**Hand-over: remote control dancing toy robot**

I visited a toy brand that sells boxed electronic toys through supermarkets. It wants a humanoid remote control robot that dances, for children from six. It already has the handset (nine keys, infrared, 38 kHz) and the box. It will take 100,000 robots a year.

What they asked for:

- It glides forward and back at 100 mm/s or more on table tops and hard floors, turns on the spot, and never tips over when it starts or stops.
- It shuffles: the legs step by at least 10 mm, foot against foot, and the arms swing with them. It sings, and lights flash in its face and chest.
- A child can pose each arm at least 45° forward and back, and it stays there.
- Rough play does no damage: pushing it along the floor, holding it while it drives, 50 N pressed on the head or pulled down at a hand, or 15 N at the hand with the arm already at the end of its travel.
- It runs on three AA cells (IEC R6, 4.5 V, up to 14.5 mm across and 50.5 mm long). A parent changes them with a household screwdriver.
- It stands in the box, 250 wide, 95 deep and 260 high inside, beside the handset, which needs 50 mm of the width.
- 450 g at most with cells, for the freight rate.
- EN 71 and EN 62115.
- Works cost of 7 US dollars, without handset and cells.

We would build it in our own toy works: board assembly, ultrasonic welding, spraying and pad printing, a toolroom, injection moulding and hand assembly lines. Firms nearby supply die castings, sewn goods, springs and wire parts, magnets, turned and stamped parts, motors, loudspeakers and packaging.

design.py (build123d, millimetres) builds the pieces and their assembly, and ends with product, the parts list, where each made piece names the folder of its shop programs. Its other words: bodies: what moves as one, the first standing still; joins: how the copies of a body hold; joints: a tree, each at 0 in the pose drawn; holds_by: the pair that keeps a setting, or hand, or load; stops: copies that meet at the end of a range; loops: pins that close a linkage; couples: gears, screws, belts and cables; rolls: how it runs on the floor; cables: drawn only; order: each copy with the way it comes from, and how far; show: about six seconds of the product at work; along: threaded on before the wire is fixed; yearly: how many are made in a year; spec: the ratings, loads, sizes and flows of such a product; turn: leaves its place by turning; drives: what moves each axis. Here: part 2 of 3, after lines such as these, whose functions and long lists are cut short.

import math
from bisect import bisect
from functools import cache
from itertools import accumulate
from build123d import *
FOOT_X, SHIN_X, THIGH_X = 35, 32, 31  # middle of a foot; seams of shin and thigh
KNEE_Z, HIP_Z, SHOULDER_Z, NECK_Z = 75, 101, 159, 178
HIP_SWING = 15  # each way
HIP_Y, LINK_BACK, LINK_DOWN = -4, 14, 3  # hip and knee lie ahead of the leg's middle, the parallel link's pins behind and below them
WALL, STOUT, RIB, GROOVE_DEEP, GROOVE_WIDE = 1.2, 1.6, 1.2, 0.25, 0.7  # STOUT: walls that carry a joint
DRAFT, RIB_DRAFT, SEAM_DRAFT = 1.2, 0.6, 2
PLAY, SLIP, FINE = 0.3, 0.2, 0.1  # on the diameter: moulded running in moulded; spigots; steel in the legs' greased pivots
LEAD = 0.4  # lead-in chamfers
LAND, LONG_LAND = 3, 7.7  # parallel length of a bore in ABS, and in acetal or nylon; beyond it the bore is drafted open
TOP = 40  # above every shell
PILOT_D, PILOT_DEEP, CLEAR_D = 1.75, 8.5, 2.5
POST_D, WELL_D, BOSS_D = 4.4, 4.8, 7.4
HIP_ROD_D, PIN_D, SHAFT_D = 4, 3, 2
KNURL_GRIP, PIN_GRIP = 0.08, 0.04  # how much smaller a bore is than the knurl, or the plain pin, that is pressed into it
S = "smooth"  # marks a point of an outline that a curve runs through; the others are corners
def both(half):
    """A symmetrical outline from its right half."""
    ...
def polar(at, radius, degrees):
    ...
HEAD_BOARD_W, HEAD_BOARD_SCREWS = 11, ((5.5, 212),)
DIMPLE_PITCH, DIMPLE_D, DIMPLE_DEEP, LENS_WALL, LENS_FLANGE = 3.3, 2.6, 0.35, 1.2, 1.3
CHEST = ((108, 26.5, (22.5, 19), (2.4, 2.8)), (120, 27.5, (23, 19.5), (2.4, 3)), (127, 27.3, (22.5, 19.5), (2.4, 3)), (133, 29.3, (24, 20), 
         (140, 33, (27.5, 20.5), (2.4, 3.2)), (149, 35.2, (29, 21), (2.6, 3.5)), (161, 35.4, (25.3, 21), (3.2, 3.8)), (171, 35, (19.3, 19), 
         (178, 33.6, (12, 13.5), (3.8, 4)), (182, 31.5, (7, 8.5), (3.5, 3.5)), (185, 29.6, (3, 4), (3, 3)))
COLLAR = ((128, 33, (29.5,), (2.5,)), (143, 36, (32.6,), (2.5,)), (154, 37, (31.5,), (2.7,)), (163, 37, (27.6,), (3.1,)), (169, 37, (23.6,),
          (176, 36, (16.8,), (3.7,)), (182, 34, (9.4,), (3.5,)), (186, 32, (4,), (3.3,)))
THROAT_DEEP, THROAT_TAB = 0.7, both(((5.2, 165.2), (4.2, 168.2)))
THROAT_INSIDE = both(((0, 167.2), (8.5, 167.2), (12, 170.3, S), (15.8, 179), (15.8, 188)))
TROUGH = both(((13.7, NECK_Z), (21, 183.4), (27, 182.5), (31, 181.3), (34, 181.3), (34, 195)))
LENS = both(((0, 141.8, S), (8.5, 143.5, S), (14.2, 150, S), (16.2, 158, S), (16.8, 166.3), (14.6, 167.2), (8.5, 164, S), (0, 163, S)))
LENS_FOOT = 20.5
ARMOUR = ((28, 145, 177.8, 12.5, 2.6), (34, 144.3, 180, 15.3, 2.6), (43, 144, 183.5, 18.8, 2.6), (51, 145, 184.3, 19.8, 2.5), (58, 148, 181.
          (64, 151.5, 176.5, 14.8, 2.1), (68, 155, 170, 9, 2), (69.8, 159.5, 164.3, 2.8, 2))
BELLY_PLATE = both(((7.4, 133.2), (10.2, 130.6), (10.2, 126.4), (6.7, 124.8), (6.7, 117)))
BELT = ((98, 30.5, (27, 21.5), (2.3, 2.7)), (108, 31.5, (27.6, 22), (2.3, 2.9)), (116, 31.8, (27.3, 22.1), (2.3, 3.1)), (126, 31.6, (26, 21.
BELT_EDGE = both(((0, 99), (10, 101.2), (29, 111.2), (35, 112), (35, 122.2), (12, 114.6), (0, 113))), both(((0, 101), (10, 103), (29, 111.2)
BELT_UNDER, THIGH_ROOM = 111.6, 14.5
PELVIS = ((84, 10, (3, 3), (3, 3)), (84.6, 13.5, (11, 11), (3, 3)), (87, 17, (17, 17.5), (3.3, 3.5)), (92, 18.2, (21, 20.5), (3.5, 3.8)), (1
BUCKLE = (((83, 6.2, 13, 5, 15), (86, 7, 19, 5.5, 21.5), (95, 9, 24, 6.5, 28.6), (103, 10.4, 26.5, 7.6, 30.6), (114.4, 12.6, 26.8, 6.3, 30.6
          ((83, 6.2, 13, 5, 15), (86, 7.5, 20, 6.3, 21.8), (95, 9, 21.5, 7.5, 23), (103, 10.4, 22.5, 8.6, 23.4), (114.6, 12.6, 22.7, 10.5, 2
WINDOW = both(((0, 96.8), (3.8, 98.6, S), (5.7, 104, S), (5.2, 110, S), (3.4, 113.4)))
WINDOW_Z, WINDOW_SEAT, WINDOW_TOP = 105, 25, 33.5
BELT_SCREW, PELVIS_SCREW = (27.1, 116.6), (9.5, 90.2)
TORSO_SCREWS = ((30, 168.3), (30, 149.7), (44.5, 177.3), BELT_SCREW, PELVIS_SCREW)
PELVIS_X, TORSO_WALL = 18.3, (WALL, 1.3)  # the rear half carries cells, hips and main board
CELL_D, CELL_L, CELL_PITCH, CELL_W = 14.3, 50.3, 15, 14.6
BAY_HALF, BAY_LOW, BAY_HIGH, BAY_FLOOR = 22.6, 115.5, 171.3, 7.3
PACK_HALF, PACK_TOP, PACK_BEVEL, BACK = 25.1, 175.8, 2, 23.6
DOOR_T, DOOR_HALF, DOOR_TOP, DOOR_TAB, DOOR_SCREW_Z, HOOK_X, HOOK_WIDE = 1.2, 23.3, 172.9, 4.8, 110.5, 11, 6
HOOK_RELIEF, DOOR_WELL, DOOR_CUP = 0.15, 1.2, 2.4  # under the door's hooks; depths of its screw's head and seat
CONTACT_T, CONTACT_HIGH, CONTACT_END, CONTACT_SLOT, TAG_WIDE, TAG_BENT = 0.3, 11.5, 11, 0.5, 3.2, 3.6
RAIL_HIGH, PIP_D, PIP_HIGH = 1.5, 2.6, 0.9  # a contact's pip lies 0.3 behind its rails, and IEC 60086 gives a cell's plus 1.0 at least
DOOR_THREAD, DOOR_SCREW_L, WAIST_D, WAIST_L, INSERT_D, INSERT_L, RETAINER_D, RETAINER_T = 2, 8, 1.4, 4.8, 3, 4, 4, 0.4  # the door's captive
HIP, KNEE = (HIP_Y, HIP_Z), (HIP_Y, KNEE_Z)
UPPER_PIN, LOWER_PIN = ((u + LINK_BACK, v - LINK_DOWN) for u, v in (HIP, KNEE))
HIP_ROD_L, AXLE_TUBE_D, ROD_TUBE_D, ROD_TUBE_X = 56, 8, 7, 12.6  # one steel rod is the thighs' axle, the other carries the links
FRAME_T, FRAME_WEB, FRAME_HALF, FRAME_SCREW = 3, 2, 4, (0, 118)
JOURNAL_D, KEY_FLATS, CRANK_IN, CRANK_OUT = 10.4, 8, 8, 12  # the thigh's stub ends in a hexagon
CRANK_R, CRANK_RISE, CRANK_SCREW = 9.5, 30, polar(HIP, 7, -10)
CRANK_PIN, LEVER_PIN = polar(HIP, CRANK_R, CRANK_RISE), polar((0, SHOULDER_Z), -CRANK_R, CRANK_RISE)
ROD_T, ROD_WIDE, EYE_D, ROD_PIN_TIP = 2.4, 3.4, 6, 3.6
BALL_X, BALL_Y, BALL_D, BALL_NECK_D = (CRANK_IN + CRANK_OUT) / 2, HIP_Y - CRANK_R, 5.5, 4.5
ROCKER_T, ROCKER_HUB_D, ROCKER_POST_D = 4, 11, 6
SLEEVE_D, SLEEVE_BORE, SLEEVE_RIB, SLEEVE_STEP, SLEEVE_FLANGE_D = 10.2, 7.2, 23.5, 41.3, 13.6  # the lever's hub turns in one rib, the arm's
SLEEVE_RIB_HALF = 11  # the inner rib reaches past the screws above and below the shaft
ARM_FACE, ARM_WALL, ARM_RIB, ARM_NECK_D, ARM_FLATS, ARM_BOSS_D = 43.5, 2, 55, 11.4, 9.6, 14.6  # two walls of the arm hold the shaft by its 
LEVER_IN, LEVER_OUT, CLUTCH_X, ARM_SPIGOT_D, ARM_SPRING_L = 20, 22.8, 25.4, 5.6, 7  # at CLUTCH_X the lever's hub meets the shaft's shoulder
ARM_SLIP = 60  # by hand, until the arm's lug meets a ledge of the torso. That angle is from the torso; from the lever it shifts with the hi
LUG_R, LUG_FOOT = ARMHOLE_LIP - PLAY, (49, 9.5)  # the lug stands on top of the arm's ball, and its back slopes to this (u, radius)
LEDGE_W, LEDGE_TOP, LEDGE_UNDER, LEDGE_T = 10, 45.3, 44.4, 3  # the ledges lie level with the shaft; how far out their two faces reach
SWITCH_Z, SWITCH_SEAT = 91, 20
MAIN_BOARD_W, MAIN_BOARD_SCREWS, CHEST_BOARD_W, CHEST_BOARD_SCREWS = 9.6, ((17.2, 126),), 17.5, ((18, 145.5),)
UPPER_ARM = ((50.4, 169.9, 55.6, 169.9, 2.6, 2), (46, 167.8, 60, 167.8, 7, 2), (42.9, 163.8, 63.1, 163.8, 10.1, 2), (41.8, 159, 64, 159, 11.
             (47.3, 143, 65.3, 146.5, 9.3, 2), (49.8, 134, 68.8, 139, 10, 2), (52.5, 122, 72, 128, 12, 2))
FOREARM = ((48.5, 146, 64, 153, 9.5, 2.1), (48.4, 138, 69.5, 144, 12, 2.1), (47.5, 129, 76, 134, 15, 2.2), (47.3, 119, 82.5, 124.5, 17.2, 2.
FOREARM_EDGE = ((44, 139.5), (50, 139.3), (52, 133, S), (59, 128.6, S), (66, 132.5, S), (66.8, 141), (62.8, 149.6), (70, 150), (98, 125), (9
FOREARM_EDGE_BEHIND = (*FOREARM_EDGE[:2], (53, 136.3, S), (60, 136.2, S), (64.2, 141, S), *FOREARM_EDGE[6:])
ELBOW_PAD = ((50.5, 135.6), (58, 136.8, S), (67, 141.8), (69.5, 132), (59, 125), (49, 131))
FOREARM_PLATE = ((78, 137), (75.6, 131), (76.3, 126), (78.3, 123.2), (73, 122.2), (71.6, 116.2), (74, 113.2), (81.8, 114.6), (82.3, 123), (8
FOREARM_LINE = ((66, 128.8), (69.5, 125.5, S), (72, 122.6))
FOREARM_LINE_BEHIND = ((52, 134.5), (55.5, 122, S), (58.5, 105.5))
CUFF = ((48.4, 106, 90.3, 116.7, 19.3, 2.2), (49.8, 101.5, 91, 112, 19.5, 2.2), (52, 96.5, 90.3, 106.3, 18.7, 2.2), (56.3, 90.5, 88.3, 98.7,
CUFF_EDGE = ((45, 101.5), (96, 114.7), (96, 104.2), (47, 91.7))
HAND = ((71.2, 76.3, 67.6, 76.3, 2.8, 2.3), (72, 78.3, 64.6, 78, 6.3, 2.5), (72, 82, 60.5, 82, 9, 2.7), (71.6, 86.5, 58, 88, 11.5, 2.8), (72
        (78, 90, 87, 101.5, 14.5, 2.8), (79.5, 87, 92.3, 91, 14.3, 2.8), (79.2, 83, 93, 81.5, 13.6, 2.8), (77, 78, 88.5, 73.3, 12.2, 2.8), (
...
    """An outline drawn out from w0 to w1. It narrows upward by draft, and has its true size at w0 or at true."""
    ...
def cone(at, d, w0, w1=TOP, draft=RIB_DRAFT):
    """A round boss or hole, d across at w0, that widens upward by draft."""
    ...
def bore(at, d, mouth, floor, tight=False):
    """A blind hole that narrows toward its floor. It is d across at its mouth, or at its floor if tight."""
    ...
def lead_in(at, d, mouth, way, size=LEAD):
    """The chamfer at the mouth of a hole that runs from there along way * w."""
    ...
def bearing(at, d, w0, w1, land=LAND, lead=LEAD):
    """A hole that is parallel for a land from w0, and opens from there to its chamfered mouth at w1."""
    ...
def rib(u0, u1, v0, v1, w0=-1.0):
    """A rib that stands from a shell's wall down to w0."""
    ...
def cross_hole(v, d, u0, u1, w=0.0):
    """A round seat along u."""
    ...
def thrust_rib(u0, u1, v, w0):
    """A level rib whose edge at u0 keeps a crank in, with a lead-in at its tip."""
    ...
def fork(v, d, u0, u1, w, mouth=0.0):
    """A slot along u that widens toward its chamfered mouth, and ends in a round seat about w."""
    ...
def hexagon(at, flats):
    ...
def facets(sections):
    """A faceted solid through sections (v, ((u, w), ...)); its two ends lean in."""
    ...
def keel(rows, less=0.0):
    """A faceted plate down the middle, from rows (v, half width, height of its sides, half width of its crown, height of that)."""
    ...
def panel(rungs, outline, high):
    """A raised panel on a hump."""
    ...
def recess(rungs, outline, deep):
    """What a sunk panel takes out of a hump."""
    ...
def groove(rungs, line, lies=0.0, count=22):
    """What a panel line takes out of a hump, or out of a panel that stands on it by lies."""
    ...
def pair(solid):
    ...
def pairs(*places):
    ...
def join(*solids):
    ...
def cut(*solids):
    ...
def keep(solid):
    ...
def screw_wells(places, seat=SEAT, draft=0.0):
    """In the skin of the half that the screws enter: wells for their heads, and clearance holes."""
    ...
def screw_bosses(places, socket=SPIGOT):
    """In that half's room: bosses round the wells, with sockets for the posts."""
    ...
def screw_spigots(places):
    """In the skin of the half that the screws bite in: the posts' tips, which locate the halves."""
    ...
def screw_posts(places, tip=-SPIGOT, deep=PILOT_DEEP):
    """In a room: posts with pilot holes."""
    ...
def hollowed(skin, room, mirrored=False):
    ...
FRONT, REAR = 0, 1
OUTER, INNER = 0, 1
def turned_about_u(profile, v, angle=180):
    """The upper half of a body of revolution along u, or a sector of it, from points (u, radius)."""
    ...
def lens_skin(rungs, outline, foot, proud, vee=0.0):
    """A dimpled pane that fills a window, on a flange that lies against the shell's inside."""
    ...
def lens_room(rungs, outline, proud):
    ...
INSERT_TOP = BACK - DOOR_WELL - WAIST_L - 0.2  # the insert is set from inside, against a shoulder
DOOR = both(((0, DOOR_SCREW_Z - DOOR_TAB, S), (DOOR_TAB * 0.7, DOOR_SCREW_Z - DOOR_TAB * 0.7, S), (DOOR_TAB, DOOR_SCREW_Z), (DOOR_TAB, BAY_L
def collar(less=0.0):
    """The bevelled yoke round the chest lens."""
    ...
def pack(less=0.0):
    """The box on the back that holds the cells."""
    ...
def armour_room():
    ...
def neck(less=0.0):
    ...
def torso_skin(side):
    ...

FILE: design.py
@cache
def torso_room(side):
    chest, belt, wall, thrust, side_wall = upright(CHEST, side), upright(BELT, side), TORSO_WALL[side], CRANK_OUT + PLAY, (PELVIS_X - 4, PELVIS_X + 1)
    thigh_room = rectangle(PELVIS_X + 0.05, 40, 90, BELT_UNDER)
    with BuildPart() as room:
        join(hump(chest, -wall) & prism(both(((PELVIS_X - 6, BELT_UNDER), (PELVIS_X, BELT_UNDER + 2), (40, BELT_UNDER + 2), (40, 190)))))  # it dips into the belt's hollow
        if side == FRONT:
            join(collar(wall) - recess(upright(COLLAR), THROAT_INSIDE, wall + THROAT_DEEP))
            join(hump(chest, 1 - wall) & prism(BELLY_PLATE, grow=-STOUT))
        else:
            join(pack(DOOR_T + 0.1))
        join(*pair(armour_room()))
        join((hump(belt, -wall) & prism(BELT_EDGE[side], grow=-STOUT)).cut(*pair(prism(rectangle(PELVIS_X - STOUT, 40, 90, BELT_UNDER + wall), draft=-RIB_DRAFT))))
        join(hump(upright(PELVIS, side), -wall))
        join(keel(BUCKLE[side], wall + 0.1))
        cut(prism(TROUGH, draft=-DRAFT, grow=wall + 0.2))
        join(neck(STOUT), *pair(prism(thigh_room) & (hump(belt, -wall) + prism(rectangle(0, 50, 80, 120), -2, THIGH_ROOM))))
        # bearing walls of the arms' shafts
        cut(*pair(rib(SLEEVE_RIB, SLEEVE_RIB + wall, SHOULDER_Z - SLEEVE_RIB_HALF, SHOULDER_Z + SLEEVE_RIB_HALF)), *pair(rib(SLEEVE_STEP + PLAY, ARM_FACE - 0.5, 142, (176, 174.6)[side])))
        ledge = (ARM_FACE - 1, SHOULDER_Z - LEDGE_T), (LEDGE_UNDER, SHOULDER_Z - LEDGE_T), (LEDGE_TOP, SHOULDER_Z), (ARM_FACE - 1, SHOULDER_Z)
        cut(*pair(prism(ledge, LEDGE_W, draft=-RIB_DRAFT, true=LUG_R)))  # the arm's lug lands here
        u, v = TORSO_SCREWS[1]
        cut(*pair(rib(u + (1.2, 2.8)[side], ARM_FACE - 1, v, v + wall)))  # ties the outer wall to a screw, for that wall stops the arm
        if side == FRONT:
            cut(*pair(rib(u + 2, ARM_FACE - 1, 143, ARMOUR[2][1] + 2 * wall)))  # backs the armour's underside at the seam
            u, v = BELT_SCREW
            cut(*pair(rib(u - 1.2, u + 0.4, BELT_UNDER + 0.5, v + 4.4)))  # ties the belt's posts to its underside and to the chest's wall
            u, v = PELVIS_SCREW
            cut(*pair(rib(u - 3.3, u + 3.3, v - RIB / 2, v + RIB / 2, FRAME_T)))  # fins that clamp the hip frame's ears
            screw_posts(pairs(*TORSO_SCREWS[:2], PELVIS_SCREW), deep=16)
            screw_posts(pairs(*TORSO_SCREWS[2:4]), deep=11)
            screw_posts(pairs(*CHEST_BOARD_SCREWS), CHEST_BOARD_W, 7)
            cut(prism(WINDOW, WINDOW_SEAT, draft=-RIB_DRAFT, grow=1.5))
            cut(*pair(thrust_rib(thrust, PELVIS_X - 0.4, HIP_Z, JOURNAL_D / 2 - HIP_Y + 1)))
            join(*pair(fork(HIP_Z, JOURNAL_D + PLAY, *side_wall, -HIP_Y)))  # the thigh's stub bears above and below in this half alone
        else:
            cut(rib(-BAY_HALF - wall, BAY_HALF + wall, BAY_LOW - wall, BAY_HIGH + wall, BAY_FLOOR - wall), rib(-PACK_HALF - 1, PACK_HALF + 1, BAY_LOW - 1, BAY_HIGH + 1, BACK - 6))
            cut(*(rib(side * (BAY_HALF + 0.5), side * u, v - 1, v + 1, BAY_FLOOR - wall) for u, v in TORSO_SCREWS[:2] for side in (1, -1)))  # tie two bosses a side to the bay
            cut(*pair(rib(BAY_HALF - 1.2, PACK_HALF + 1, BAY_HIGH, DOOR_TOP + 0.8, BACK - 3)))  # backs the corners of the door's ledge
            screw_bosses(pairs(*TORSO_SCREWS))
            u, v = PELVIS_SCREW
            cut(*pair(rib(u - 1.5, u + 1.5, v - 7, v - BOSS_D / 2 + 0.6)))  # ties the pelvis's bosses to its floor
            cut(*pair(rib(BELT_SCREW[0], 36, BELT_UNDER + 0.5, 123) - cone(BELT_SCREW, POST_D + SLIP + 1, -2)))  # ties the belt's bosses to its corners
            screw_posts(pairs(*MAIN_BOARD_SCREWS), BOARD_T - MAIN_BOARD_W, 13)
            screw_posts([FRAME_SCREW], 0, BAY_FLOOR - wall)
            cut(cone((0, DOOR_SCREW_Z), 2 * INSERT_D, INSERT_TOP - INSERT_L), rib(-DOOR_TAB - 1.2, DOOR_TAB + 1.2, DOOR_SCREW_Z - DOOR_TAB - 1.4, BAY_LOW, BACK - DOOR_CUP - STOUT))
            cut(rib(-INSERT_D / 2, INSERT_D / 2, DOOR_SCREW_Z, BAY_LOW - 1, INSERT_TOP - INSERT_L + 0.5))  # ties the insert's boss to the bay
            join(cone((0, DOOR_SCREW_Z), INSERT_D, INSERT_TOP - INSERT_L - 1, INSERT_TOP, 0))
            switch = rectangle(-4.4, 4.4, SWITCH_Z - 2.3, SWITCH_Z + 2.3)
            cut(prism(switch, SWITCH_SEAT - 2.8, draft=-RIB_DRAFT, grow=wall) - prism(switch, 0, SWITCH_SEAT, RIB_DRAFT, true=SWITCH_SEAT))
            (w, v), window = UPPER_PIN, CRANK_SCREW[0] + POST_D / 2 + 0.7
            for way in (1, -1):  # beds under and over the links' rod
                cut(*pair(rib(ROD_TUBE_X + PLAY, PELVIS_X, *sorted((v + way * (HIP_ROD_D / 2 - 0.3), v + way * (HIP_ROD_D / 2 + STOUT))), window)))
            cut(*pair(thrust_rib(thrust, PELVIS_X - 0.4, CRANK_PIN[1], CRANK_PIN[0])))
            join(*pair(prism(rectangle(*side_wall, HIP_Z - JOURNAL_D / 2 - 0.6, HIP_Z + JOURNAL_D / 2 + 0.3), -1, window)))  # for the thigh's stub and the motor leads
            join(*pair(fork(v, HIP_ROD_D + FINE, ROD_TUBE_X, PELVIS_X + 1, w, window)))
        join(*pair(cross_hole(SHOULDER_Z, SLEEVE_D + PLAY, SLEEVE_RIB - 0.5, SLEEVE_RIB + 2)), *pair(cross_hole(SHOULDER_Z, ARM_NECK_D + PLAY, SLEEVE_STEP - 0.5, ARM_FACE + 1)))
    return room.part


def make_torso_front():
    return hollowed(torso_skin(FRONT), torso_room(FRONT))


def make_torso_rear():
    return hollowed(torso_skin(REAR), torso_room(REAR))


@cache
def chest_lens_skin():
    return lens_skin(upright(COLLAR), LENS, LENS_FOOT, 0.3)


def chest_lens_room():
    return lens_room(upright(COLLAR), LENS, 0.3)


def make_chest_lens():
    return hollowed(chest_lens_skin(), chest_lens_room())


def make_buckle_window():
    dome, flange = 13, WINDOW_SEAT - LENS_WALL
    centre = Plane((0, WINDOW_Z, WINDOW_TOP - dome), x_dir=(0, 0, -1), z_dir=(1, 0, 0))
    with BuildPart() as window:
        join(prism(WINDOW, WINDOW_SEAT, TOP, grow=-0.1) & Solid.make_sphere(dome, centre))
        join(prism(WINDOW, flange, WINDOW_SEAT, 0, 1.2))
        cut(prism(WINDOW, flange - 1, TOP, grow=-1.4) & Solid.make_sphere(dome - RIB, centre))
        for way in (1, -1):  # the receiver lies on two bars
            join(prism(rectangle(-5, 5, WINDOW_Z + way * 3.2 - 0.55, WINDOW_Z + way * 3.2 + 0.55), flange, flange + 9, -RIB_DRAFT) & Solid.make_sphere(dome - RIB / 2, centre) & prism(WINDOW, 0, TOP, 0, -0.8))
    return window.part


def make_battery_door():
    under = BACK - DOOR_T
    with BuildPart() as door:
        join(prism(DOOR, under, BACK, 0))
        join(*pair(prism(rectangle(HOOK_X - HOOK_WIDE / 2, HOOK_X + HOOK_WIDE / 2, DOOR_TOP - 1.1, DOOR_TOP + 1.2), under - 1.3, under, 0)))
        cut(*pair(prism(rectangle(HOOK_X - HOOK_WIDE, HOOK_X + HOOK_WIDE, DOOR_TOP, DOOR_TOP + 2), under - HOOK_RELIEF, under + 1, 0)))
        join(*pair(prism(rectangle(CELL_PITCH / 2 - 0.5, CELL_PITCH / 2 + 0.5, BAY_LOW + 7, BAY_HIGH - 7), under - 2.5, under, 0)))  # ribs between the cells
        join(cone((0, DOOR_SCREW_Z), BOSS_D, BACK - DOOR_CUP, under, DRAFT))
        cut(cone((0, DOOR_SCREW_Z), WELL_D, BACK - DOOR_WELL), cone((0, DOOR_SCREW_Z), DOOR_THREAD + SLIP, under - 2, draft=0))
    return door.part


# ---------------------------------------------------------------- arms (the right rear and left front halves are drawn; the others are their mirror images)

@cache
def arm_skin(side):
    with BuildPart() as skin:
        boss = turned_about_u(rectangle(ARM_FACE - 1, ARM_FACE + 3, 0, ARM_BOSS_D / 2), SHOULDER_Z)
        lug = turned_about_u(((ARM_FACE - 1, ARM_NECK_D / 2), (ARM_FACE - 1, LUG_R), (ARM_FACE + ARM_WALL, LUG_R), LUG_FOOT, (LUG_FOOT[0], ARM_NECK_D / 2)), SHOULDER_Z, 90 - ARM_SLIP)
        join(*(body & prism(rectangle(ARM_FACE, 80, 100, 180), draft=RIB_DRAFT) for body in (hump(UPPER_ARM), boss, lug)))
        if side == FRONT:
            join(panel(UPPER_ARM, ELBOW_PAD, 0.9))
        join((hump(FOREARM) & prism((FOREARM_EDGE, FOREARM_EDGE_BEHIND)[side])).cut(*(groove(FOREARM, line) for line in (FOREARM_LINE, FOREARM_LINE_BEHIND)[:1 + side])))
        join(panel(FOREARM, FOREARM_PLATE, 1.1))
        join(hump(CUFF) & prism(CUFF_EDGE))
        join(hump(HAND, 0, 30).cut(*(groove(HAND, line, count=30) for line in (*FINGER_LINES, HAND_LINE))))
        join(hump(HAND, 0.8, 30) & prism(KNUCKLE))
        (screw_spigots if side == FRONT else screw_wells)(ARM_SCREWS)
    return skin.part


@cache
def arm_room(side):
    with BuildPart() as room:
        join(hump(UPPER_ARM, -STOUT) & prism(rectangle(ARM_FACE + ARM_WALL, 80, 100, 180), draft=RIB_DRAFT))
        join(hump(FOREARM, -WALL) & prism((FOREARM_EDGE, FOREARM_EDGE_BEHIND)[side], grow=-STOUT))
        join(hump(FOREARM, 1.1 - WALL) & prism(FOREARM_PLATE_INSIDE))
        if side == FRONT:
            join(hump(UPPER_ARM, 0.9 - WALL) & prism(ELBOW_PAD_INSIDE))
        join(hump(CUFF, -WALL) & prism(CUFF_EDGE, grow=-WALL - 0.1))
        join(hump(PALM))
        join(hump(HAND_INSIDE, 0.4, 28))
        cut(rib(ARM_FACE, 70, ARM_STOP_Z - STOUT / 2, ARM_STOP_Z + STOUT / 2), rib(ARM_RIB, ARM_RIB + ARM_WALL, ARM_SCREWS[0][1] + (1.5, 2.8)[side], 175))
        u, v = ARM_SCREWS[0]
        cut(rib(ARM_FACE, 75, v - RIB / 2, v + RIB / 2) - cone((u, v), POST_D - 0.6 if side == FRONT else BOSS_D - 1, -2))  # ties the upper screw to both walls
        join(cross_hole(SHOULDER_Z, ARM_NECK_D + SLIP, ARM_FACE - 1, ARM_RIB + ARM_WALL + 1) & prism(rectangle(ARM_FACE - 2, 70, SHOULDER_Z - ARM_FLATS / 2, SHOULDER_Z + ARM_FLATS / 2), grow=SLIP / 2))
        join(cross_hole(SHOULDER_Z, ARM_NECK_D + 2 * PLAY, ARM_FACE + ARM_WALL + 0.1, ARM_RIB - 1))
        if side == FRONT:
            screw_posts(ARM_SCREWS[:1])
            screw_posts(ARM_SCREWS[1:], deep=17)
        else:
            screw_bosses(ARM_SCREWS)
    return room.part


def make_left_arm_front():
    return hollowed(arm_skin(FRONT), arm_room(FRONT))


def make_right_arm_front():
    return hollowed(arm_skin(FRONT), arm_room(FRONT), mirrored=True)


def make_right_arm_rear():
    return hollowed(arm_skin(REAR), arm_room(REAR))


def make_left_arm_rear():
    return hollowed(arm_skin(REAR), arm_room(REAR), mirrored=True)


# ---------------------------------------------------------------- thighs and shins (u runs backward: the left outer and right inner halves are drawn)

ROD_END_W = THIGH_X - HIP_ROD_L / 2


def tongue(less=0.0):
    """The thigh's lower end, which turns in the shin's collar."""
    top, round_end = THIGH_LOW + 3 + 2 * less, [(*polar(KNEE, TONGUE_R, angle), S) for angle in (225, 270, 315)]
    outline = (HIP_Y - TONGUE_R - 0.2, top), polar(KNEE, TONGUE_R, 180), *round_end, polar(KNEE, TONGUE_R, 0), (HIP_Y + TONGUE_R + 4, top)
    return prism(outline, 0, TONGUE_DEEP - less, grow=-less)


@cache
def thigh_skin(side):
    rungs, face, shoulder, tip = sideways(THIGH, side), THIGH_X - PELVIS_X, THIGH_X - CRANK_OUT, THIGH_X - CRANK_IN
    with BuildPart() as skin:
        join(hump(rungs) & prism(rectangle(-20, 20, THIGH_LOW, 115)))
        cut(*(groove(rungs, line) for line in THIGH_LINES[:2 - side]))
        join(tongue())
        cut(cone(KNEE, PIN_D + FINE, -1, TONGUE_DEEP + 0.5, 0), lead_in(KNEE, PIN_D + FINE, TONGUE_DEEP, -1))
        if side == OUTER:
            cut(prism(THIGH_PANEL, THIGH_PANEL_W, draft=-DRAFT) - hump(rungs, -GROOVE_DEEP - 0.1))
            screw_spigots(THIGH_SCREWS)
        else:
            join(cone(HIP, JOURNAL_D + 1.6, face - 3, face - 0.2, -DRAFT), cone(HIP, JOURNAL_D, face - 1, shoulder, -RIB_DRAFT))
            join(prism(hexagon(HIP, KEY_FLATS), shoulder, tip, DRAFT), cone(CRANK_SCREW, POST_D + SLIP, face - 3, shoulder, -RIB_DRAFT))
            cut(*bearing(HIP, HIP_ROD_D + FINE, ROD_END_W, tip), bore(CRANK_SCREW, PILOT_D, shoulder + 0.5, shoulder - 6.5))
            cut(prism(LINK_NOTCH, draft=-RIB_DRAFT))
            screw_wells(THIGH_SCREWS)
    return skin.part


@cache
def thigh_room(side):
    with BuildPart() as room:
        join(hump(sideways(THIGH, side), -THIGH_WALL) & prism(rectangle(-20, 20, THIGH_LOW, 115), grow=-STOUT))
        join(tongue(STOUT))
        cut(cone(KNEE, 2 * TONGUE_R - 2, TONGUE_DEEP / 2))  # lengthens the knee's bearing
        if side == OUTER:
            join(prism(rectangle(HIP_Y, HIP_Y + 4, KNEE_Z - TONGUE_R - 1, KNEE_Z - 1.8), -1, TONGUE_DEEP / 2 - 0.2))  # the motor leads leave here
            screw_posts(THIGH_SCREWS, deep=7.4)
        else:
            join(prism(rectangle(UPPER_PIN[0] - 4.2, 17, KNEE_Z, UPPER_PIN[1]), -1, THIGH_X - LINK_X + 0.8))  # slot for the link
            cut(cone(HIP, HIP_ROD_D + 3.4, ROD_END_W, draft=DRAFT))  # the bearing goes on inside, tied to the top, the front and the lower boss
            cut(rib(HIP_Y - RIB / 2, HIP_Y + RIB / 2, THIGH_SCREWS[1][1], 115, ROD_END_W), rib(-20, HIP_Y, HIP_Z - RIB / 2, HIP_Z + RIB / 2, ROD_END_W))
            cut(cone(TIE_PEG, TIE_PEG_D, THIGH_X - TIE_X - 2))
            screw_bosses(THIGH_SCREWS)
    return room.part


def prow(rows, bevel, back):
    """A faceted plate on the shin's front seam, from rows (v, front, half width)."""
    return facets([(v, ((front, 0), (front + bevel, half), (front + back, half + 0.3), (front + back + 0.4, 0))) for v, front, half in rows])


@cache
def shin_skin(side):
    rungs, middle, disc = sideways(SHIN, side), (0, KNEE_Z), KNEE_DISC_W[side]
    with BuildPart() as skin:
        join(hump(rungs) - groove(rungs, SHIN_LINE))
        join(panel(rungs, SKIRT_BAND, 0.6))
        join(panel(rungs, ANKLE_PLATE, 1.3) - (prism(ANKLE_PLATE, draft=-DRAFT, grow=-2.6) - hump(rungs, 0.9)))
        if side == OUTER:
            join(*(hump(rungs, 0.7) & cone((0, v), d + 0.8, -1, draft=-DRAFT) for v, d in SHIN_STUDS))
        join(cone(middle, KNEE_DISC_D - 0.2, 5, disc, -3))
        cut(cone(middle, 7.6, disc - 0.5, disc + 1, 0) - cone(middle, 5, 0, draft=0), cone(middle, 2.4, disc - 0.5, disc + 1, 0))
        join(prow(KNEE_GUARD, 1.6, 8))
        join(prow(KNEE_GEM, 1, 4.5), prow(SHIN_PLATE, 1.7, 6))
        keep(prism((*SKIRT, *SHIN_TOP)))
        if side == OUTER:
            screw_spigots([SHIN_TOP_SCREW])
            join(cone(LOWER_PIN, POST_D + 1.1, LINK_X + LINK_T + 0.2 - SHIN_X, 0, DRAFT))
        else:
            screw_wells([*SHIN_SCREWS, SHIN_TOP_SCREW], draft=DRAFT)
    return skin.part


@cache
def shin_room(side):
    way = 1 if side == OUTER else -1
    with BuildPart() as room:
        join(hump(sideways(SHIN, side), -WALL))
        join(hump(sideways(SHIN, side), 0.6 - WALL) & prism(SKIRT_BAND, grow=-WALL - 0.5))
        join(hump(sideways(SHIN, side), 0.9 - WALL) & prism(ANKLE_PLATE, grow=-WALL - 0.8))
        join(prow(GUARD_INSIDE, 1.3, 6), prow(PLATE_INSIDE, 1.4, 6))
        join(prow(GEM_INSIDE, 0.6, 5))
        cheek = way * (THIGH_X - SHIN_X) + TONGUE_DEEP + PLAY / 2
        eye = LINK_X + LINK_T + 0.2 - SHIN_X if side == OUTER else SHIN_X - LINK_X + 0.2
        snug, grip = PIN_D + FINE / 2, PIN_D - PIN_GRIP  # the halves trap both pins; the link's is pressed to the floor of the outer hole
        cut(cone(KNEE, POST_D + 1.6, cheek), cone(LOWER_PIN, POST_D + 1.2, max(eye, 0), draft=DRAFT))
        for at, ends, mouth, hole in ((KNEE, KNEE_PIN_X, cheek, snug), (LOWER_PIN, LINK_PIN_X, eye, (grip, snug)[side])):
            join(*bearing(at, hole, way * (ends[1 - side] - SHIN_X) + (0, 0.2)[side], mouth, lead=0.3))
        if side == INNER:
            join(cone((0.6, KNEE_Z), KNEE_DISC_D - 2 * WALL - 1.6, 0, KNEE_DISC_W[INNER] - 0.5 - WALL, -DRAFT) - cone(KNEE, POST_D + 1.6, -1))  # cores the knee's disc
        if side == OUTER:
            screw_posts([SHIN_TOP_SCREW], deep=7.4)
            cut(*(cone(at, POST_D + 1.2, 2 * (FOOT_X - SHIN_X)) for at in SHIN_SCREWS))
            screw_posts(SHIN_SCREWS, 0, 17)
        else:
            screw_bosses([SHIN_TOP_SCREW])
            screw_bosses(SHIN_SCREWS, 0)
    return room.part


def make_left_thigh_outer():
    return hollowed(thigh_skin(OUTER), thigh_room(OUTER))


def make_right_thigh_outer():
    return hollowed(thigh_skin(OUTER), thigh_room(OUTER), mirrored=True)


def make_right_thigh_inner():
    return hollowed(thigh_skin(INNER), thigh_room(INNER))


def make_left_thigh_inner():
    return hollowed(thigh_skin(INNER), thigh_room(INNER), mirrored=True)


def make_left_shin_outer():
    return hollowed(shin_skin(OUTER), shin_room(OUTER))


def make_right_shin_outer():
    return hollowed(shin_skin(OUTER), shin_room(OUTER), mirrored=True)


def make_right_shin_inner():
    return hollowed(shin_skin(INNER), shin_room(INNER))

def make_left_shin_inner():
    return hollowed(shin_skin(INNER), shin_room(INNER), mirrored=True)


# ---------------------------------------------------------------- feet (w is the height above the sole's underside)

FOOT_RUNGS = tuple((-half, y, half, y, high, full) for y, half, high, full in FOOT)
IDLER_W, EAR_T = ROLLER_D / 2 - SOLE_Z, FOOT_X - SHIN_X
SOLE_POST = SOLE_SEAT + 1.6


@cache
def foot_skin():
    with BuildPart() as skin:
        join(hump(FOOT_RUNGS))
        cut(*(groove(FOOT_RUNGS, tuple((u, v + (k - 1) * TOE_PITCH, *run) for u, v, *run in TOE_LINE)) for k in range(TOE_LINES)))
        cut(*pair(prism(FOOT_WINDOW, FOOT_WINDOW_W, draft=-DRAFT)))
        cut(prism(both(((EAR_T + 0.4, -21.6), (EAR_T + 0.4, -12.1), (CASE_OUT + 3, -12.1), (CASE_OUT + 3, 12.1), (EAR_T + 0.4, 12.1), (EAR_T + 0.4, 21.6))), 20, draft=-DRAFT, true=27))
    return skin.part


@cache
def foot_room():
    with BuildPart() as room:
        join(hump(FOOT_RUNGS, -FOOT_WALL))
        u, v = SOLE_SCREWS[0]
        cut(*pair(rib(u, 25, v - STOUT / 2, v + STOUT / 2, SOLE_POST + 0.4)))  # tie the rear posts to the wall
        for at, deep in zip(SOLE_SCREWS, (9, 19)):
            screw_posts(pairs(at), SOLE_POST, deep)
        cut(*(rib(side * 5, side * 8, y - RIB / 2, y + RIB / 2, CASE_SHOULDER - SOLE_Z) for side in (1, -1) for y in (-14.2, 14.2)))  # hold the gearbox down
        cut(*pair(rib(ROLLER_L / 2 + 2.1, ROLLER_L / 2 + 2.1 + RIB, ROLLER_Y - 2.5, ROLLER_Y + 2.5, IDLER_W + SHAFT_D / 2 + 0.05)))  # bear on the idler axle
    return room.part


def make_foot():
    return hollowed(foot_skin(), foot_room())


def sole_wells():
    return [bore(at, WELL_D, 0, SOLE_SEAT) for at in pairs(*SOLE_SCREWS)]


def make_sole():
    with BuildPart() as sole:
        rim = hump(FOOT_RUNGS, -FOOT_WALL - PLAY).faces().sort_by(Axis.Z)[0]
        extrude(rim, SOLE_T, dir=(0, 0, 1))
        join(*(cone(at, BOSS_D, SOLE_T, SOLE_POST, -DRAFT) for at in pairs(*SOLE_SCREWS)))
        with BuildSketch(Plane.XY.offset(SOLE_T)):
            with Locations(*pairs((ROLLER_L / 2 + 1.1, ROLLER_Y))):  # forks for the idler axle
                Rectangle(1.5, 5.4)
            with Locations(*pairs((IDLER_L / 2 + 0.85, ROLLER_Y))):  # its end stops
                Rectangle(RIB, 4)
        extrude(amount=IDLER_W + 0.8 - SOLE_T, taper=RIB_DRAFT)
        with BuildSketch(Plane.XY.offset(SOLE_T)):  # the gearbox stands between these
            with Locations((0, CASE[0][0] - 0.9), (0, CASE[1][0] + 0.8)):
                Rectangle(12, RIB)
            with Locations(*pairs((CASE_IN + CASE_WALL + 0.85, -4))):
                Rectangle(RIB, 6)
        extrude(amount=WALL, taper=DRAFT)
        with BuildSketch():
            with Locations(*pairs((WHEEL_IN + WHEEL_WIDE / 2, AXLE[0]))):
                RectangleRounded(WHEEL_WIDE + 1.4, 16.4, 0.6)
            with Locations((0, ROLLER_Y)):
                Rectangle(ROLLER_L + 0.5, ROLLER_D + 0.4)
        extrude(amount=TOP, mode=Mode.SUBTRACT)
        cut(cross_hole(ROLLER_Y, SHAFT_D + 0.1, -IDLER_L / 2, IDLER_L / 2, IDLER_W), prism(rectangle(-IDLER_L / 2, IDLER_L / 2, ROLLER_Y - SHAFT_D / 2, ROLLER_Y + SHAFT_D / 2), IDLER_W, TOP, 0, 0.05))
        with BuildSketch():  # heel skid
            with Locations((0, SKID_Y)):
                SlotOverall(SKID_WIDE, 2)
        extrude(amount=SOLE_Z - SKID_GAP, dir=(0, 0, -1), taper=25)
        cut(*sole_wells())
        cut(*(cone(at, CLEAR_D, 0, TOP, 0) for at in pairs(*SOLE_SCREWS)))
    return sole.part


# ---------------------------------------------------------------- foot drive (u runs backward, w along the axles)

BASE, LID = 0, 1
UP = Align.CENTER, Align.CENTER, Align.MIN
DOWN = Align.CENTER, Align.CENTER, Align.MAX
SHAFT_ENDS = ((CROWN, CROWN_X - CROWN_HUB, CROWN_X + CLUSTER_L), (SECOND, SECOND_X, SECOND_X + CLUSTER_L), (THIRD, THIRD_X, THIRD_X + CLUSTER_L))


def gear_outline(teeth, shift):
    """Involute teeth of 20 degrees, the first on +u."""
    angle = math.radians(20)
    base, root, tip = (MODULE * r for r in (teeth / 2 * math.cos(angle), teeth / 2 - 1.25 + shift, teeth / 2 + min(1 + shift, 1.2)))
    involute = lambda a: math.tan(a) - a
    half = lambda r: (MODULE * (math.pi / 2 + 2 * shift * math.tan(angle)) - BACKLASH / 2) / (MODULE * teeth) + involute(angle) - involute(math.acos(min(base / r, 1)))
    start, pitch, edges = max(base, root), math.tau / teeth, []
    for k in range(teeth):
        at = lambda r, a: Vector(r * math.cos(k * pitch + a), r * math.sin(k * pitch + a))
        for way in (1, -1):
            edges.append(Edge.make_three_point_arc(*(at(r, way * half(r)) for r in (start, (start + tip) / 2, tip))))
            if root < start:
                edges.append(Edge.make_line(at(root, way * half(root)), at(start, way * half(start))))
        edges += [Edge.make_line(at(tip, -half(tip)), at(tip, half(tip))), Edge.make_line(at(root, half(root)), at(root, pitch - half(root)))]
    return Face(Wire(edges))


def make_motor_pinion():
    with BuildPart() as pinion:
        extrude(gear_outline(MOTOR_TEETH, SHIFT), PINION_L, dir=(0, 0, 1))
        cut(cone((0, 0), PINION_BORE, -1, PINION_L - PINION_END, 0), lead_in((0, 0), PINION_BORE, 0, 1, GEAR_LEAD / 2))  # the shaft stops on its closed end
    return pinion.part


def make_crown_gear():
    high = MODULE * (1.25 + 0.9)
    tooth = Solid.make_loft([Wire.make_polygon([(r, -root, CROWN_DISC), (r, root, CROWN_DISC), (r, tip, CROWN_DISC + high), (r, -tip, CROWN_DISC + high)]) for r, root, tip in CROWN_TOOTH], ruled=True)
    with BuildPart() as crown:
        Cylinder(CROWN_TOOTH[1][0] + 0.15, CROWN_DISC, align=UP)
        Cylinder(POST_D / 2, CROWN_HUB, align=DOWN)
        with PolarLocations(0, CROWN_TEETH):
            add(tooth)
        extrude(gear_outline(PINION_TEETH, SHIFT), CLUSTER_L, dir=(0, 0, 1))
        Hole(RUNNING_D / 2)
        cut(lead_in((0, 0), RUNNING_D, -CROWN_HUB, 1, GEAR_LEAD))
    return crown.part


def make_cluster_gear():
    with BuildPart() as cluster:
        extrude(gear_outline(CLUSTER_TEETH, -SHIFT), GEAR_WIDE, dir=(0, 0, 1))
        extrude(gear_outline(PINION_TEETH, SHIFT), CLUSTER_L, dir=(0, 0, 1))
        Hole(RUNNING_D / 2)
        cut(lead_in((0, 0), RUNNING_D, 0, 1, GEAR_LEAD))
    return cluster.part


def make_output_gear():
    with BuildPart() as gear:
        extrude(gear_outline(OUTPUT_TEETH, -SHIFT), OUTPUT_WIDE, dir=(0, 0, 1))
        Cylinder(POST_D / 2 + 0.4, OUTPUT_L, align=UP)
        Hole(RUNNING_D / 2 + 0.05)  # passes over a wheel's knurl
        cut(cone((0, 0), GEAR_SEAT_D - KNURL_GRIP, -1, GEAR_SEAT_L, 0), lead_in((0, 0), GEAR_SEAT_D - KNURL_GRIP, 0, 1, GEAR_LEAD))
    return gear.part


def stub(side, low, high):
    """How far from the seam the boss ends that keeps a gear between low and high in place."""
    return high + 0.15 if side == LID else -low + 0.15


@cache
def gearbox_skin(side):
    with BuildPart() as skin:
        join(prism(CASE, 0, CASE_IN + CASE_WALL, RIB_DRAFT))
        join(prism(rectangle(-3.5, 3.5, MOTOR_Z, MOTOR_Z + MOTOR_L + 1.5), 0, CASE_IN + CASE_WALL, RIB_DRAFT))  # finger over the motor's end cap
        join(*(cone(at, POST_D + 0.4, CASE_IN, CASE_OUT, 0) for at in (AXLE, CROWN, SECOND, THIRD)))
        cut(*pair(prism(rectangle(2.6, 9.4, MOTOR_Z + 1.5, 50.5), CASE_IN - 1, draft=0)))  # the motor's heat leaves here
        cut(*(prism(window, CASE_IN - 1, draft=0) for window in CASE_WINDOWS))
        for u, v in SHIN_SCREWS:  # ears for the shin's posts
            join(prism(rectangle(*sorted((u / 2, u)), v - BOSS_D / 2, v + BOSS_D / 2), 0, EAR_T, 0), cone((u, v), BOSS_D, 0, EAR_T, 0))
        with BuildSketch():  # the front ear locates the gearbox; the rear one is slotted, for nylon swells
            with Locations(SHIN_SCREWS[0]):
                Circle((POST_D + SLIP) / 2)
            with Locations(SHIN_SCREWS[1]):
                SlotOverall(POST_D + SLIP + CASE_SLOT, POST_D + SLIP)
        extrude(amount=EAR_T + 1, both=True, clean=False, mode=Mode.SUBTRACT)
        if side == BASE:
            screw_spigots(CASE_SCREWS)
            join(*(cone(at, STUB_D, stub(side, low, high), 0, 0) for at, low, high in SHAFT_ENDS if stub(side, low, high) < 0))
        else:
            screw_wells(CASE_SCREWS)
    return skin.part


@cache
def gearbox_room(side):
    with BuildPart() as room:
        join(prism(CASE, 0, CASE_IN, RIB_DRAFT, -CASE_WALL) & prism(rectangle(-30, 30, 0, MOTOR_Z - RIB), draft=RIB_DRAFT))
        join(prism(rectangle(-MOTOR_D / 2 - 0.15, MOTOR_D / 2 + 0.15, MOTOR_Z - 0.08, MOTOR_Z + MOTOR_L + 0.15), -1, CASE_IN, RIB_DRAFT))  # cradle for a 130 can
        join(prism(rectangle(-5, 5, MOTOR_Z + MOTOR_L - 1, MOTOR_Z + MOTOR_L + 3), -1, 4.4))
        join(Solid.make_cylinder(MOTOR_BOSS / 2 + 0.05, 4, Plane((0, MOTOR_Z - 3, 0), x_dir=(0, 0, -1), z_dir=(0, 1, 0))))
        join(prism(rectangle(CASE[0][0] + 3, CASE[1][0] - 3, 0, AXLE[1]), -1, CASE_IN, RIB_DRAFT))  # the sole closes the underside
        for at, low, high in SHAFT_ENDS:
            cut(cone(at, STUB_D, max(stub(side, low, high), 0)))
            join(bore(at, SHAFT_D + 0.03, -3, GEAR_SHAFT_L / 2 + 0.1, tight=True), lead_in(at, SHAFT_D + 0.1, stub(side, low, high), 1, GEAR_LEAD))
        if side == BASE:
            cut(cone(AXLE, POST_D + 0.4, CASE_IN - AXLE_BOSS))
            cut(*(rib(*sorted((u, math.copysign(CASE[3][0], u))), v - 2, v + 2) for u, v in CASE_SCREWS))  # tie the posts to the wall
            screw_posts(CASE_SCREWS, deep=7.4)
        else:
            cut(*(rib(*sorted((u, math.copysign(CASE[3][0], u))), v - 3.4, v + 3.4) - cone((u, v), POST_D + 1, -2) for u, v in CASE_SCREWS))  # fill the corners behind the bosses
            screw_bosses(CASE_SCREWS)
        mouth = CASE_IN - (AXLE_BOSS if side == BASE else 0)
        join(cone(AXLE, RUNNING_D, mouth - 1, CASE_OUT + 1, 0), lead_in(AXLE, RUNNING_D, mouth, 1, GEAR_LEAD))
    return room.part


def make_gearbox_base():
    return hollowed(gearbox_skin(BASE), gearbox_room(BASE), mirrored=True)


def make_gearbox_lid():
    return hollowed(gearbox_skin(LID), gearbox_room(LID))


def turned(*profile):
    """A body of revolution about z from points (radius, z)."""
    with BuildPart() as body:
        with BuildSketch(Plane.XZ):
            with BuildLine():
                Polyline(*profile, close=True)
            make_face()
        revolve(axis=Axis.Z)
    return body.part


def make_wheel():
    """Pressed on until the axle meets the floor of its bore; its hub then clears the gearbox by 0.2."""
    rim, web, hole = WHEEL_D / 2 - TYRE_T, WHEEL_WIDE - 1.1, PRESSED_D / 2
    return turned((0, WHEEL_WIDE), (rim + 0.6, WHEEL_WIDE), (rim + 0.6, web + 0.1), (rim, web + 0.1), (rim - 0.07, 0.4), (rim - 0.4, 0), (rim - 1.3, 0), (rim - 1.4, web),
                  (2.5, web), (2.4, -0.2), (hole + 0.3, -0.2), (hole, 0.1), (hole, AXLE_L / 2 - WHEEL_IN), (0, AXLE_L / 2 - WHEEL_IN))


def make_tyre():
    with BuildPart() as tyre:
        Cylinder(WHEEL_D / 2, WHEEL_WIDE - 1, align=UP)
        fillet(tyre.edges().filter_by(GeomType.CIRCLE), 0.5)
        Hole(WHEEL_D / 2 - TYRE_T - 0.25)  # stretched on by 3%
    return tyre.part


def make_roller():
    r, half, hole = ROLLER_D / 2, ROLLER_L / 2, RUNNING_D / 2 + 0.05
    end = (r - 0.12, half - 0.3), (r - 1.3, half - 0.3), (r - 1.4, 0.8), (2.3, 0.8), (2.2, half), (hole, half)
    return turned((r, 0), *end, *((x, -z) for x, z in end[::-1]))


def steel_pin(d, length, lead=0.2):
    with BuildPart() as pin:
        Cylinder(d / 2, length, align=UP)
        chamfer(pin.edges().filter_by(GeomType.CIRCLE), lead)
    return pin.part


def drive_axle_profile():
    r, seat, collar = SHAFT_D / 2, GEAR_SEAT_D / 2, AXLE_L / 2 + OUTPUT_X
    return (0, 0), (r - 0.2, 0), (r, 0.2), (r, collar), (seat, collar), (seat, collar + GEAR_SEAT_L), (r, collar + GEAR_SEAT_L), (r, AXLE_L - 0.2), (r - 0.2, AXLE_L), (0, AXLE_L)


def make_drive_axle():
    return turned(*drive_axle_profile())  # knurled under the wheels and on the collar


# ---------------------------------------------------------------- hips and linkage

ROCKER_FACE = BALL_Y - (ROCKER_T + PLAY) / 2  # the end of the rocker's post


def make_hip_rod():
    return steel_pin(HIP_ROD_D, HIP_ROD_L, LEAD)  # knurled in the middle


def frame_holes():
    """The hip frame's holes that run from front to back: (z, x, diameter, y of the far end)."""
    return (*((v, u, POST_D + SLIP, 1) for u, v in pairs(PELVIS_SCREW)), (FRAME_SCREW[1], 0, CLEAR_D, 1), (HIP_Z, 0, PILOT_D, HIP_Y - HIP_ROD_D / 2 - STOUT))


def make_hip_frame():
    """Holds both hip rods and the rocker, so that both legs go into the torso as one. u runs backward, w along the rods."""
    (ear_x, ear_z), top, shoulder, grip = PELVIS_SCREW, FRAME_SCREW[1], ROCKER_FACE + ROCKER_T + PLAY, HIP_ROD_D - KNURL_GRIP
    web = ((shoulder, HIP_Z - 5), (shoulder, HIP_Z + 5), (-FRAME_T, top - 3.5), (-1, top - 3.5), (-1, HIP_Z + 4), (UPPER_PIN[0], UPPER_PIN[1] + 2.5),
           (UPPER_PIN[0], UPPER_PIN[1] - 2.5), (-1, ear_z), (-FRAME_T, ear_z))
    with BuildPart() as frame:
        join(prism(web, 0, FRAME_WEB / 2, 0))
        join(cone(HIP, AXLE_TUBE_D, 0, CRANK_IN - PLAY, -DRAFT), cone(UPPER_PIN, ROD_TUBE_D + 0.2, 0, ROD_TUBE_X, -DRAFT))
        join(prism(rectangle(-FRAME_T, 0, ear_z, top + 3), 0, FRAME_HALF, RIB_DRAFT))  # spine
        join(prism(rectangle(-FRAME_T, 0, ear_z - 3.4, ear_z + 3.4), 0, ear_x + 3.4, RIB_DRAFT, true=ear_x))  # ear
        join(prism(rectangle(-1, UPPER_PIN[0], UPPER_PIN[1], UPPER_PIN[1] + STOUT), 0, FRAME_HALF + 1.5, RIB_DRAFT))  # deck between the tubes
        cut(*bearing(UPPER_PIN, grip, 0, ROD_TUBE_X, LONG_LAND), lead_in(HIP, grip, CRANK_IN - PLAY, -1))
        mirror(about=Plane.XY)
        join(cross_hole(HIP_Z, ROCKER_POST_D, ROCKER_FACE, HIP_Y))
        cut(cone(HIP, grip, -CRANK_IN, CRANK_IN, 0))
        cut(*(cross_hole(v, d, ROCKER_FACE, end, w) for v, w, d, end in frame_holes()))
    return frame.part


def make_leg_link():
    length, hub = HIP_Z - KNEE_Z, LINK_X + LINK_T - PELVIS_X - PLAY
    with BuildPart() as link:
        with BuildSketch():
            Circle(PIN_D / 2 + 1.5)
            Rectangle(LINK_WIDE, length, align=(Align.CENTER, Align.MIN))
        extrude(amount=LINK_T, taper=1)
        join(cone((0, length), LINK_HUB_D, 0, hub, -1))
        cut(cone((0, 0), PIN_D + FINE, -1, hub, 0), lead_in((0, 0), PIN_D + FINE, 0, 1, 0.3))
        cut(*bearing((0, length), HIP_ROD_D + FINE, 0, hub, LONG_LAND))
    return link.part


def make_hip_crank():
    """Alike on both faces, so one piece serves left and right. It has a slot ahead for the rocker's ball, and the arm rod's pin behind."""
    half, socket = (CRANK_OUT - CRANK_IN) / 2, (BALL_Y - 0.2, HIP_Z)
    stop = math.dist(polar(HIP, CRANK_R, CRANK_RISE - HIP_SWING), UPPER_PIN) - ROD_TUBE_D / 2 + 0.1  # meets the frame's tube at the end of the swing
    with BuildPart() as crank:
        with BuildSketch():
            for at, radius in ((HIP, KEY_FLATS / 2 + 2.4), (CRANK_PIN, stop), (CRANK_SCREW, CLEAR_D / 2 + 1.8)):
                with Locations(at):
                    Circle(radius)
            SlotCenterPoint((Vector(HIP) + Vector(socket)) / 2, socket, BALL_D + 4.4)
            SlotCenterPoint((Vector(HIP) + Vector(CRANK_PIN)) / 2, CRANK_PIN, EYE_D)
            with Locations(socket):
                SlotOverall(BALL_D + SLIP + 0.6, BALL_D + SLIP, mode=Mode.SUBTRACT)
            Polygon(*hexagon(HIP, KEY_FLATS + FINE), align=None, mode=Mode.SUBTRACT)
        extrude(amount=half, both=True)
        key = [edge for edge in crank.edges().filter_by(Plane.XY) if math.dist((edge @ 0.5).to_tuple()[:2], HIP) < KEY_FLATS / 2 + FINE]
        chamfer(key, LEAD)
        cut(cone(CRANK_SCREW, CLEAR_D, -half, half, 0), cone(CRANK_PIN, PRESSED_D, -half, half, 0))
        cut(*(lead_in(CRANK_PIN, PRESSED_D, way * half, -way, GEAR_LEAD) for way in (1, -1)))
    return crank.part


def make_rocker():
    """A beam with a ball at each end, which makes one leg go back as the other goes ahead."""
    r, neck = BALL_D / 2, BALL_X - math.sqrt(BALL_D ** 2 - BALL_NECK_D ** 2) / 2
    with BuildPart() as rocker:
        with BuildSketch():
            with BuildLine():
                ball = CenterArc((BALL_X, 0), r, 57, math.degrees(math.acos((neck - BALL_X) / r)) - 57)
                Polyline(ball @ 1, (CRANK_IN - 0.8, BALL_NECK_D / 2), (3, ROCKER_HUB_D / 2 - 1.2), (3, 0), ((ball @ 0).X, 0), ball @ 0)
            make_face()
        revolve(axis=Axis.X)
        mirror(about=Plane.YZ)
        Box(4 * BALL_X, 2 * ROCKER_HUB_D, ROCKER_T, mode=Mode.INTERSECT)
        Cylinder(ROCKER_HUB_D / 2, ROCKER_T)
        Hole((ROCKER_POST_D + SLIP) / 2)
        cut(lead_in((0, 0), ROCKER_POST_D + SLIP, ROCKER_T / 2, -1))
    return rocker.part


def make_arm_rod():
    with BuildPart() as rod:
        with BuildSketch():
            SlotCenterPoint((Vector(CRANK_PIN) + Vector(LEVER_PIN)) / 2, CRANK_PIN, ROD_WIDE)
            with Locations(CRANK_PIN, LEVER_PIN):
                Circle(EYE_D / 2)
        extrude(amount=ROD_T)
        with Locations(CRANK_PIN, LEVER_PIN):
            Hole((PIN_D + SLIP) / 2)
    return rod.part


def rod_pin_profile():
    """Its step, at z = 0, stops on the crank or lever and leaves the rod free under the head."""
    r, tip, head, under = PIN_D / 2, SHAFT_D / 2, PIN_D / 2 + 0.8, -ROD_T - PLAY
    return (0, under - 0.8), (head, under - 0.8), (head, under), (r, under), (r, 0), (tip, 0), (tip, ROD_PIN_TIP - 0.3), (tip - 0.3, ROD_PIN_TIP), (0, ROD_PIN_TIP)


def make_rod_pin():
    return turned(*rod_pin_profile())  # knurled on its tip


def lever_core():
    """The hollow of the lever's long boss, behind the rod pin's seat."""
    return bore((CRANK_R, 0), SHAFT_D, 0, LEVER_OUT - CRANK_IN - ROD_PIN_TIP, tight=True)


def make_shoulder_lever():
    """The arm's clutch: the spring presses it on the shaft's shoulder."""
    hub, thick, boss, pin = LEVER_OUT - CLUTCH_X, LEVER_OUT - LEVER_IN, LEVER_OUT - CRANK_IN, (CRANK_R, 0)
    with BuildPart() as lever:
        with BuildSketch():
            Circle(SLEEVE_D / 2)
            Rectangle(CRANK_R, POST_D, align=(Align.MIN, Align.CENTER))
        extrude(amount=thick)
        join(cone(pin, POST_D + 0.4, 0, boss, -RIB_DRAFT), cone((0, 0), SLEEVE_D, hub, 0, 0))
        cut(cone((0, 0), ARM_SPIGOT_D + SLIP, hub, boss, 0), lead_in((0, 0), ARM_SPIGOT_D + SLIP, hub, 1))
        cut(lever_core(), cone(pin, PRESSED_D, 0, boss, 0), lead_in(pin, PRESSED_D, boss, -1, GEAR_LEAD))
    return lever.part


SPIGOT_END, SHAFT_END = LEVER_IN - ARM_SPRING_L, ARM_RIB + ARM_WALL + 0.5


def arm_shaft_bores():
    """The pilot hole in its inner end and the hollow from its outer end."""
    return [bore((0, 0), d, mouth, floor).rotate(Axis.Y, 90) for d, mouth, floor in ((PILOT_D, SPIGOT_END, CLUTCH_X), (SLEEVE_BORE, SHAFT_END, CLUTCH_X + 2))]


def make_arm_shaft():
    """It lies along u, with its flats above and below."""
    spigot, sleeve, flange, neck = (d / 2 for d in (ARM_SPIGOT_D, SLEEVE_D, SLEEVE_FLANGE_D, ARM_NECK_D))
    with BuildPart() as shaft:
        with BuildSketch():
            with BuildLine():
                Polyline((SPIGOT_END, 0), (SPIGOT_END, spigot - LEAD), (SPIGOT_END + LEAD, spigot), (CLUTCH_X, spigot), (CLUTCH_X, sleeve), (SLEEVE_STEP - 2.4, sleeve), (SLEEVE_STEP - 1.2, flange),
                         (SLEEVE_STEP, flange), (SLEEVE_STEP, neck), (SHAFT_END, neck), (SHAFT_END, 0), close=True)
            make_face()
        revolve(axis=Axis.X)
        for u0, u1 in ((ARM_FACE - 0.2, ARM_FACE + ARM_WALL + 0.2), (ARM_RIB - 0.2, SHAFT_END)):
            with Locations(*(((u0 + u1) / 2, 0, way * (ARM_FLATS / 2 + 1)) for way in (1, -1))):
                Box(u1 - u0, ARM_NECK_D, 2, mode=Mode.SUBTRACT)
        cut(*arm_shaft_bores())
    return shaft.part


def coil(outer, wire, length):
    with BuildPart() as spring:
        Cylinder(outer / 2, length, align=UP)
        Hole(outer / 2 - wire)
    return spring.part


ARM_SPRING = dict(wire=0.9, outer=7.8, active_coils=3, free_length=10.8, fitted_length=ARM_SPRING_L)  # 25 N: the arm slips at 0.04 N m, four times its weight's moment
CELL_SPRING = dict(wire=0.5, outer=5.5, active_coils=3, free_length=8, fitted_length=round(BAY_HIGH - BAY_LOW - CELL_L - 2 * CONTACT_T - PIP_HIGH, 2))


def make_arm_spring():
    return coil(ARM_SPRING["outer"], ARM_SPRING["wire"], ARM_SPRING["fitted_length"])


def make_cell_spring():
    return coil(CELL_SPRING["outer"], CELL_SPRING["wire"], CELL_SPRING["fitted_length"])


# ---------------------------------------------------------------- electrics

CONTACT_R = 0.6
TAG_ROOT = TORSO_WALL[REAR] - CONTACT_T  # straight, through the bay's floor; then a bend of one thickness' radius
TAG_LONG = TAG_ROOT + math.pi / 2 * 1.5 * CONTACT_T + TAG_BENT
TAG_HOLE, TAG_HOLE_D = 1.6, 1  # from the tag's end


def contact_outline(wide):
    return both(((TAG_WIDE / 2, -TAG_LONG), (TAG_WIDE / 2, 0), (wide / 2, 0), (wide / 2, CONTACT_HIGH)))


def contact_pips(wide):
    """One on the axis of each cell: a plus rests on it, or a spring stands round it."""
    return [(u, CELL_W - BAY_FLOOR) for u in sorted({(wide - CONTACT_END) / 2, (CONTACT_END - wide) / 2})]


def contact_radius(u, v):
    """All corners are rounded but the two at the root of the tag."""
    return CONTACT_R if abs(u) > TAG_WIDE or v < 0 else 0


def contact_blank(wide):
    with BuildPart() as plate:
        with BuildSketch() as flat:
            add(Face(loop(contact_outline(wide), 0)))
            fillet([v for v in flat.vertices() if contact_radius(v.X, round(v.Y, 3))], CONTACT_R)
        extrude(amount=CONTACT_T, dir=(0, 0, 1))
        cut(cone((0, TAG_HOLE - TAG_LONG), TAG_HOLE_D, -1, 1, 0))
        for base, form in ((CONTACT_T, join), (0, cut)):
            form(*(cone(at, PIP_D + 2 * PIP_HIGH, base, base + PIP_HIGH, -45) for at in contact_pips(wide)))
    return plate.part


def contact(wide):
    """As fitted: its tag is bent over behind the bay's floor."""
    blank, bend = contact_blank(wide), Axis((0, -TAG_ROOT, 2 * CONTACT_T), (1, 0, 0))
    tip = split(blank, Plane.XZ.offset(TAG_LONG - TAG_BENT))
    with BuildPart() as plate:
        add(blank)
        split(bisect_by=Plane.XZ.offset(TAG_ROOT), keep=Keep.BOTTOM)
        revolve(plate.faces().sort_by(Axis.Y)[0], bend.reverse(), 90)
        add(tip.moved(Pos(0, TAG_LONG - TAG_BENT - TAG_ROOT)).rotate(bend, -90))
    return plate.part


def make_bridge_contact():
    return contact(CELL_PITCH + CONTACT_END)


def make_end_contact():
    return contact(CONTACT_END)


def socket_pins(ways, middle=(0, 0)):
    return [(middle[0] + (k - (ways - 1) / 2) * SOCKET_PITCH, middle[1]) for k in range(ways)]


def bare_board(size, screws, sockets=()):
    half, low, high = size
    with BuildPart() as board:
        with BuildSketch():
            with Locations((0, (low + high) / 2)):
                RectangleRounded(2 * half, high - low, 1)
        extrude(amount=BOARD_T)
        with Locations(*pairs(*screws)):
            Hole(CLEAR_D / 2)
        for ways, middle in sockets:
            with Locations(*socket_pins(ways, middle)):
                Hole(SOCKET_HOLE_D / 2)
    return board.part


def make_main_board():
    return bare_board(MAIN_BOARD, MAIN_BOARD_SCREWS, MAIN_SOCKETS.values())


def make_chest_board():
    return bare_board(CHEST_BOARD, CHEST_BOARD_SCREWS)


def make_eye_board():
    return bare_board(HEAD_BOARD, HEAD_BOARD_SCREWS, HEAD_SOCKETS.values())


# ---------------------------------------------------------------- bought parts

MOTOR_CAP, MOTOR_TABS, MOTOR_TAB_X, MOTOR_SHAFT_L, MOTOR_BOSS_H = 5, 3, 6.6, 9, 1.6
SPEAKER_D, SPEAKER_H, SPEAKER_RIM, SPEAKER_GASKET, SPEAKER_TRAY, SPEAKER_FLOOR, SPEAKER_CUP = 28, 5, 2, 0.6, 2.6, 22, 13.5
RECEIVER_T, RECEIVER_PITCH = 3.2, 2.54

SLIDE_SWITCH_L = 8.6  # body length along the travel
SLIDE_SWITCH_W = 4.4  # body width
SLIDE_SWITCH_H = 4.5  # body height, along the lever
SLIDE_SWITCH_TURN = 0  # 0: lever up from the board, 90: lever level with the board
SLIDE_SWITCH_MID = 2.25  # height of the body's middle above the board
SLIDE_SWITCH_LEVER = 4  # how far the lever stands out
SLIDE_SWITCH_LEVER_X = 2  # lever size along the travel
SLIDE_SWITCH_LEVER_Y = 1.5  # lever size across
SLIDE_SWITCH_TRAVEL = 2  # travel from one position to the next
SLIDE_SWITCH_WAYS = 2  # positions
SLIDE_SWITCH_PINS = [[-2, 0], [0, 0], [2, 0]]  # pins' places on the board, x and y
SLIDE_SWITCH_PEGS = [-4.1, 4.1]  # x of the frame's solder legs, if it has them
SLIDE_SWITCH_PIN = 0.6  # pin width

CABLE_TIE_BUNDLE = 3.8  # a peg and two leads
CABLE_TIE_W = 2.5  # strap width
CABLE_TIE_T = 1  # strap thickness
CABLE_TIE_HEAD_L = 5  # head length, along the strap
CABLE_TIE_HEAD_W = 4.7  # width over all, across the head or its screw eye
CABLE_TIE_HEAD_H = 3.6  # head height, outward from the bundle
CABLE_TIE_HOLE = 0  # screw hole in the eye, 0 without one
CABLE_TIE_EYE_T = 0  # thickness of the eye, 0 without one
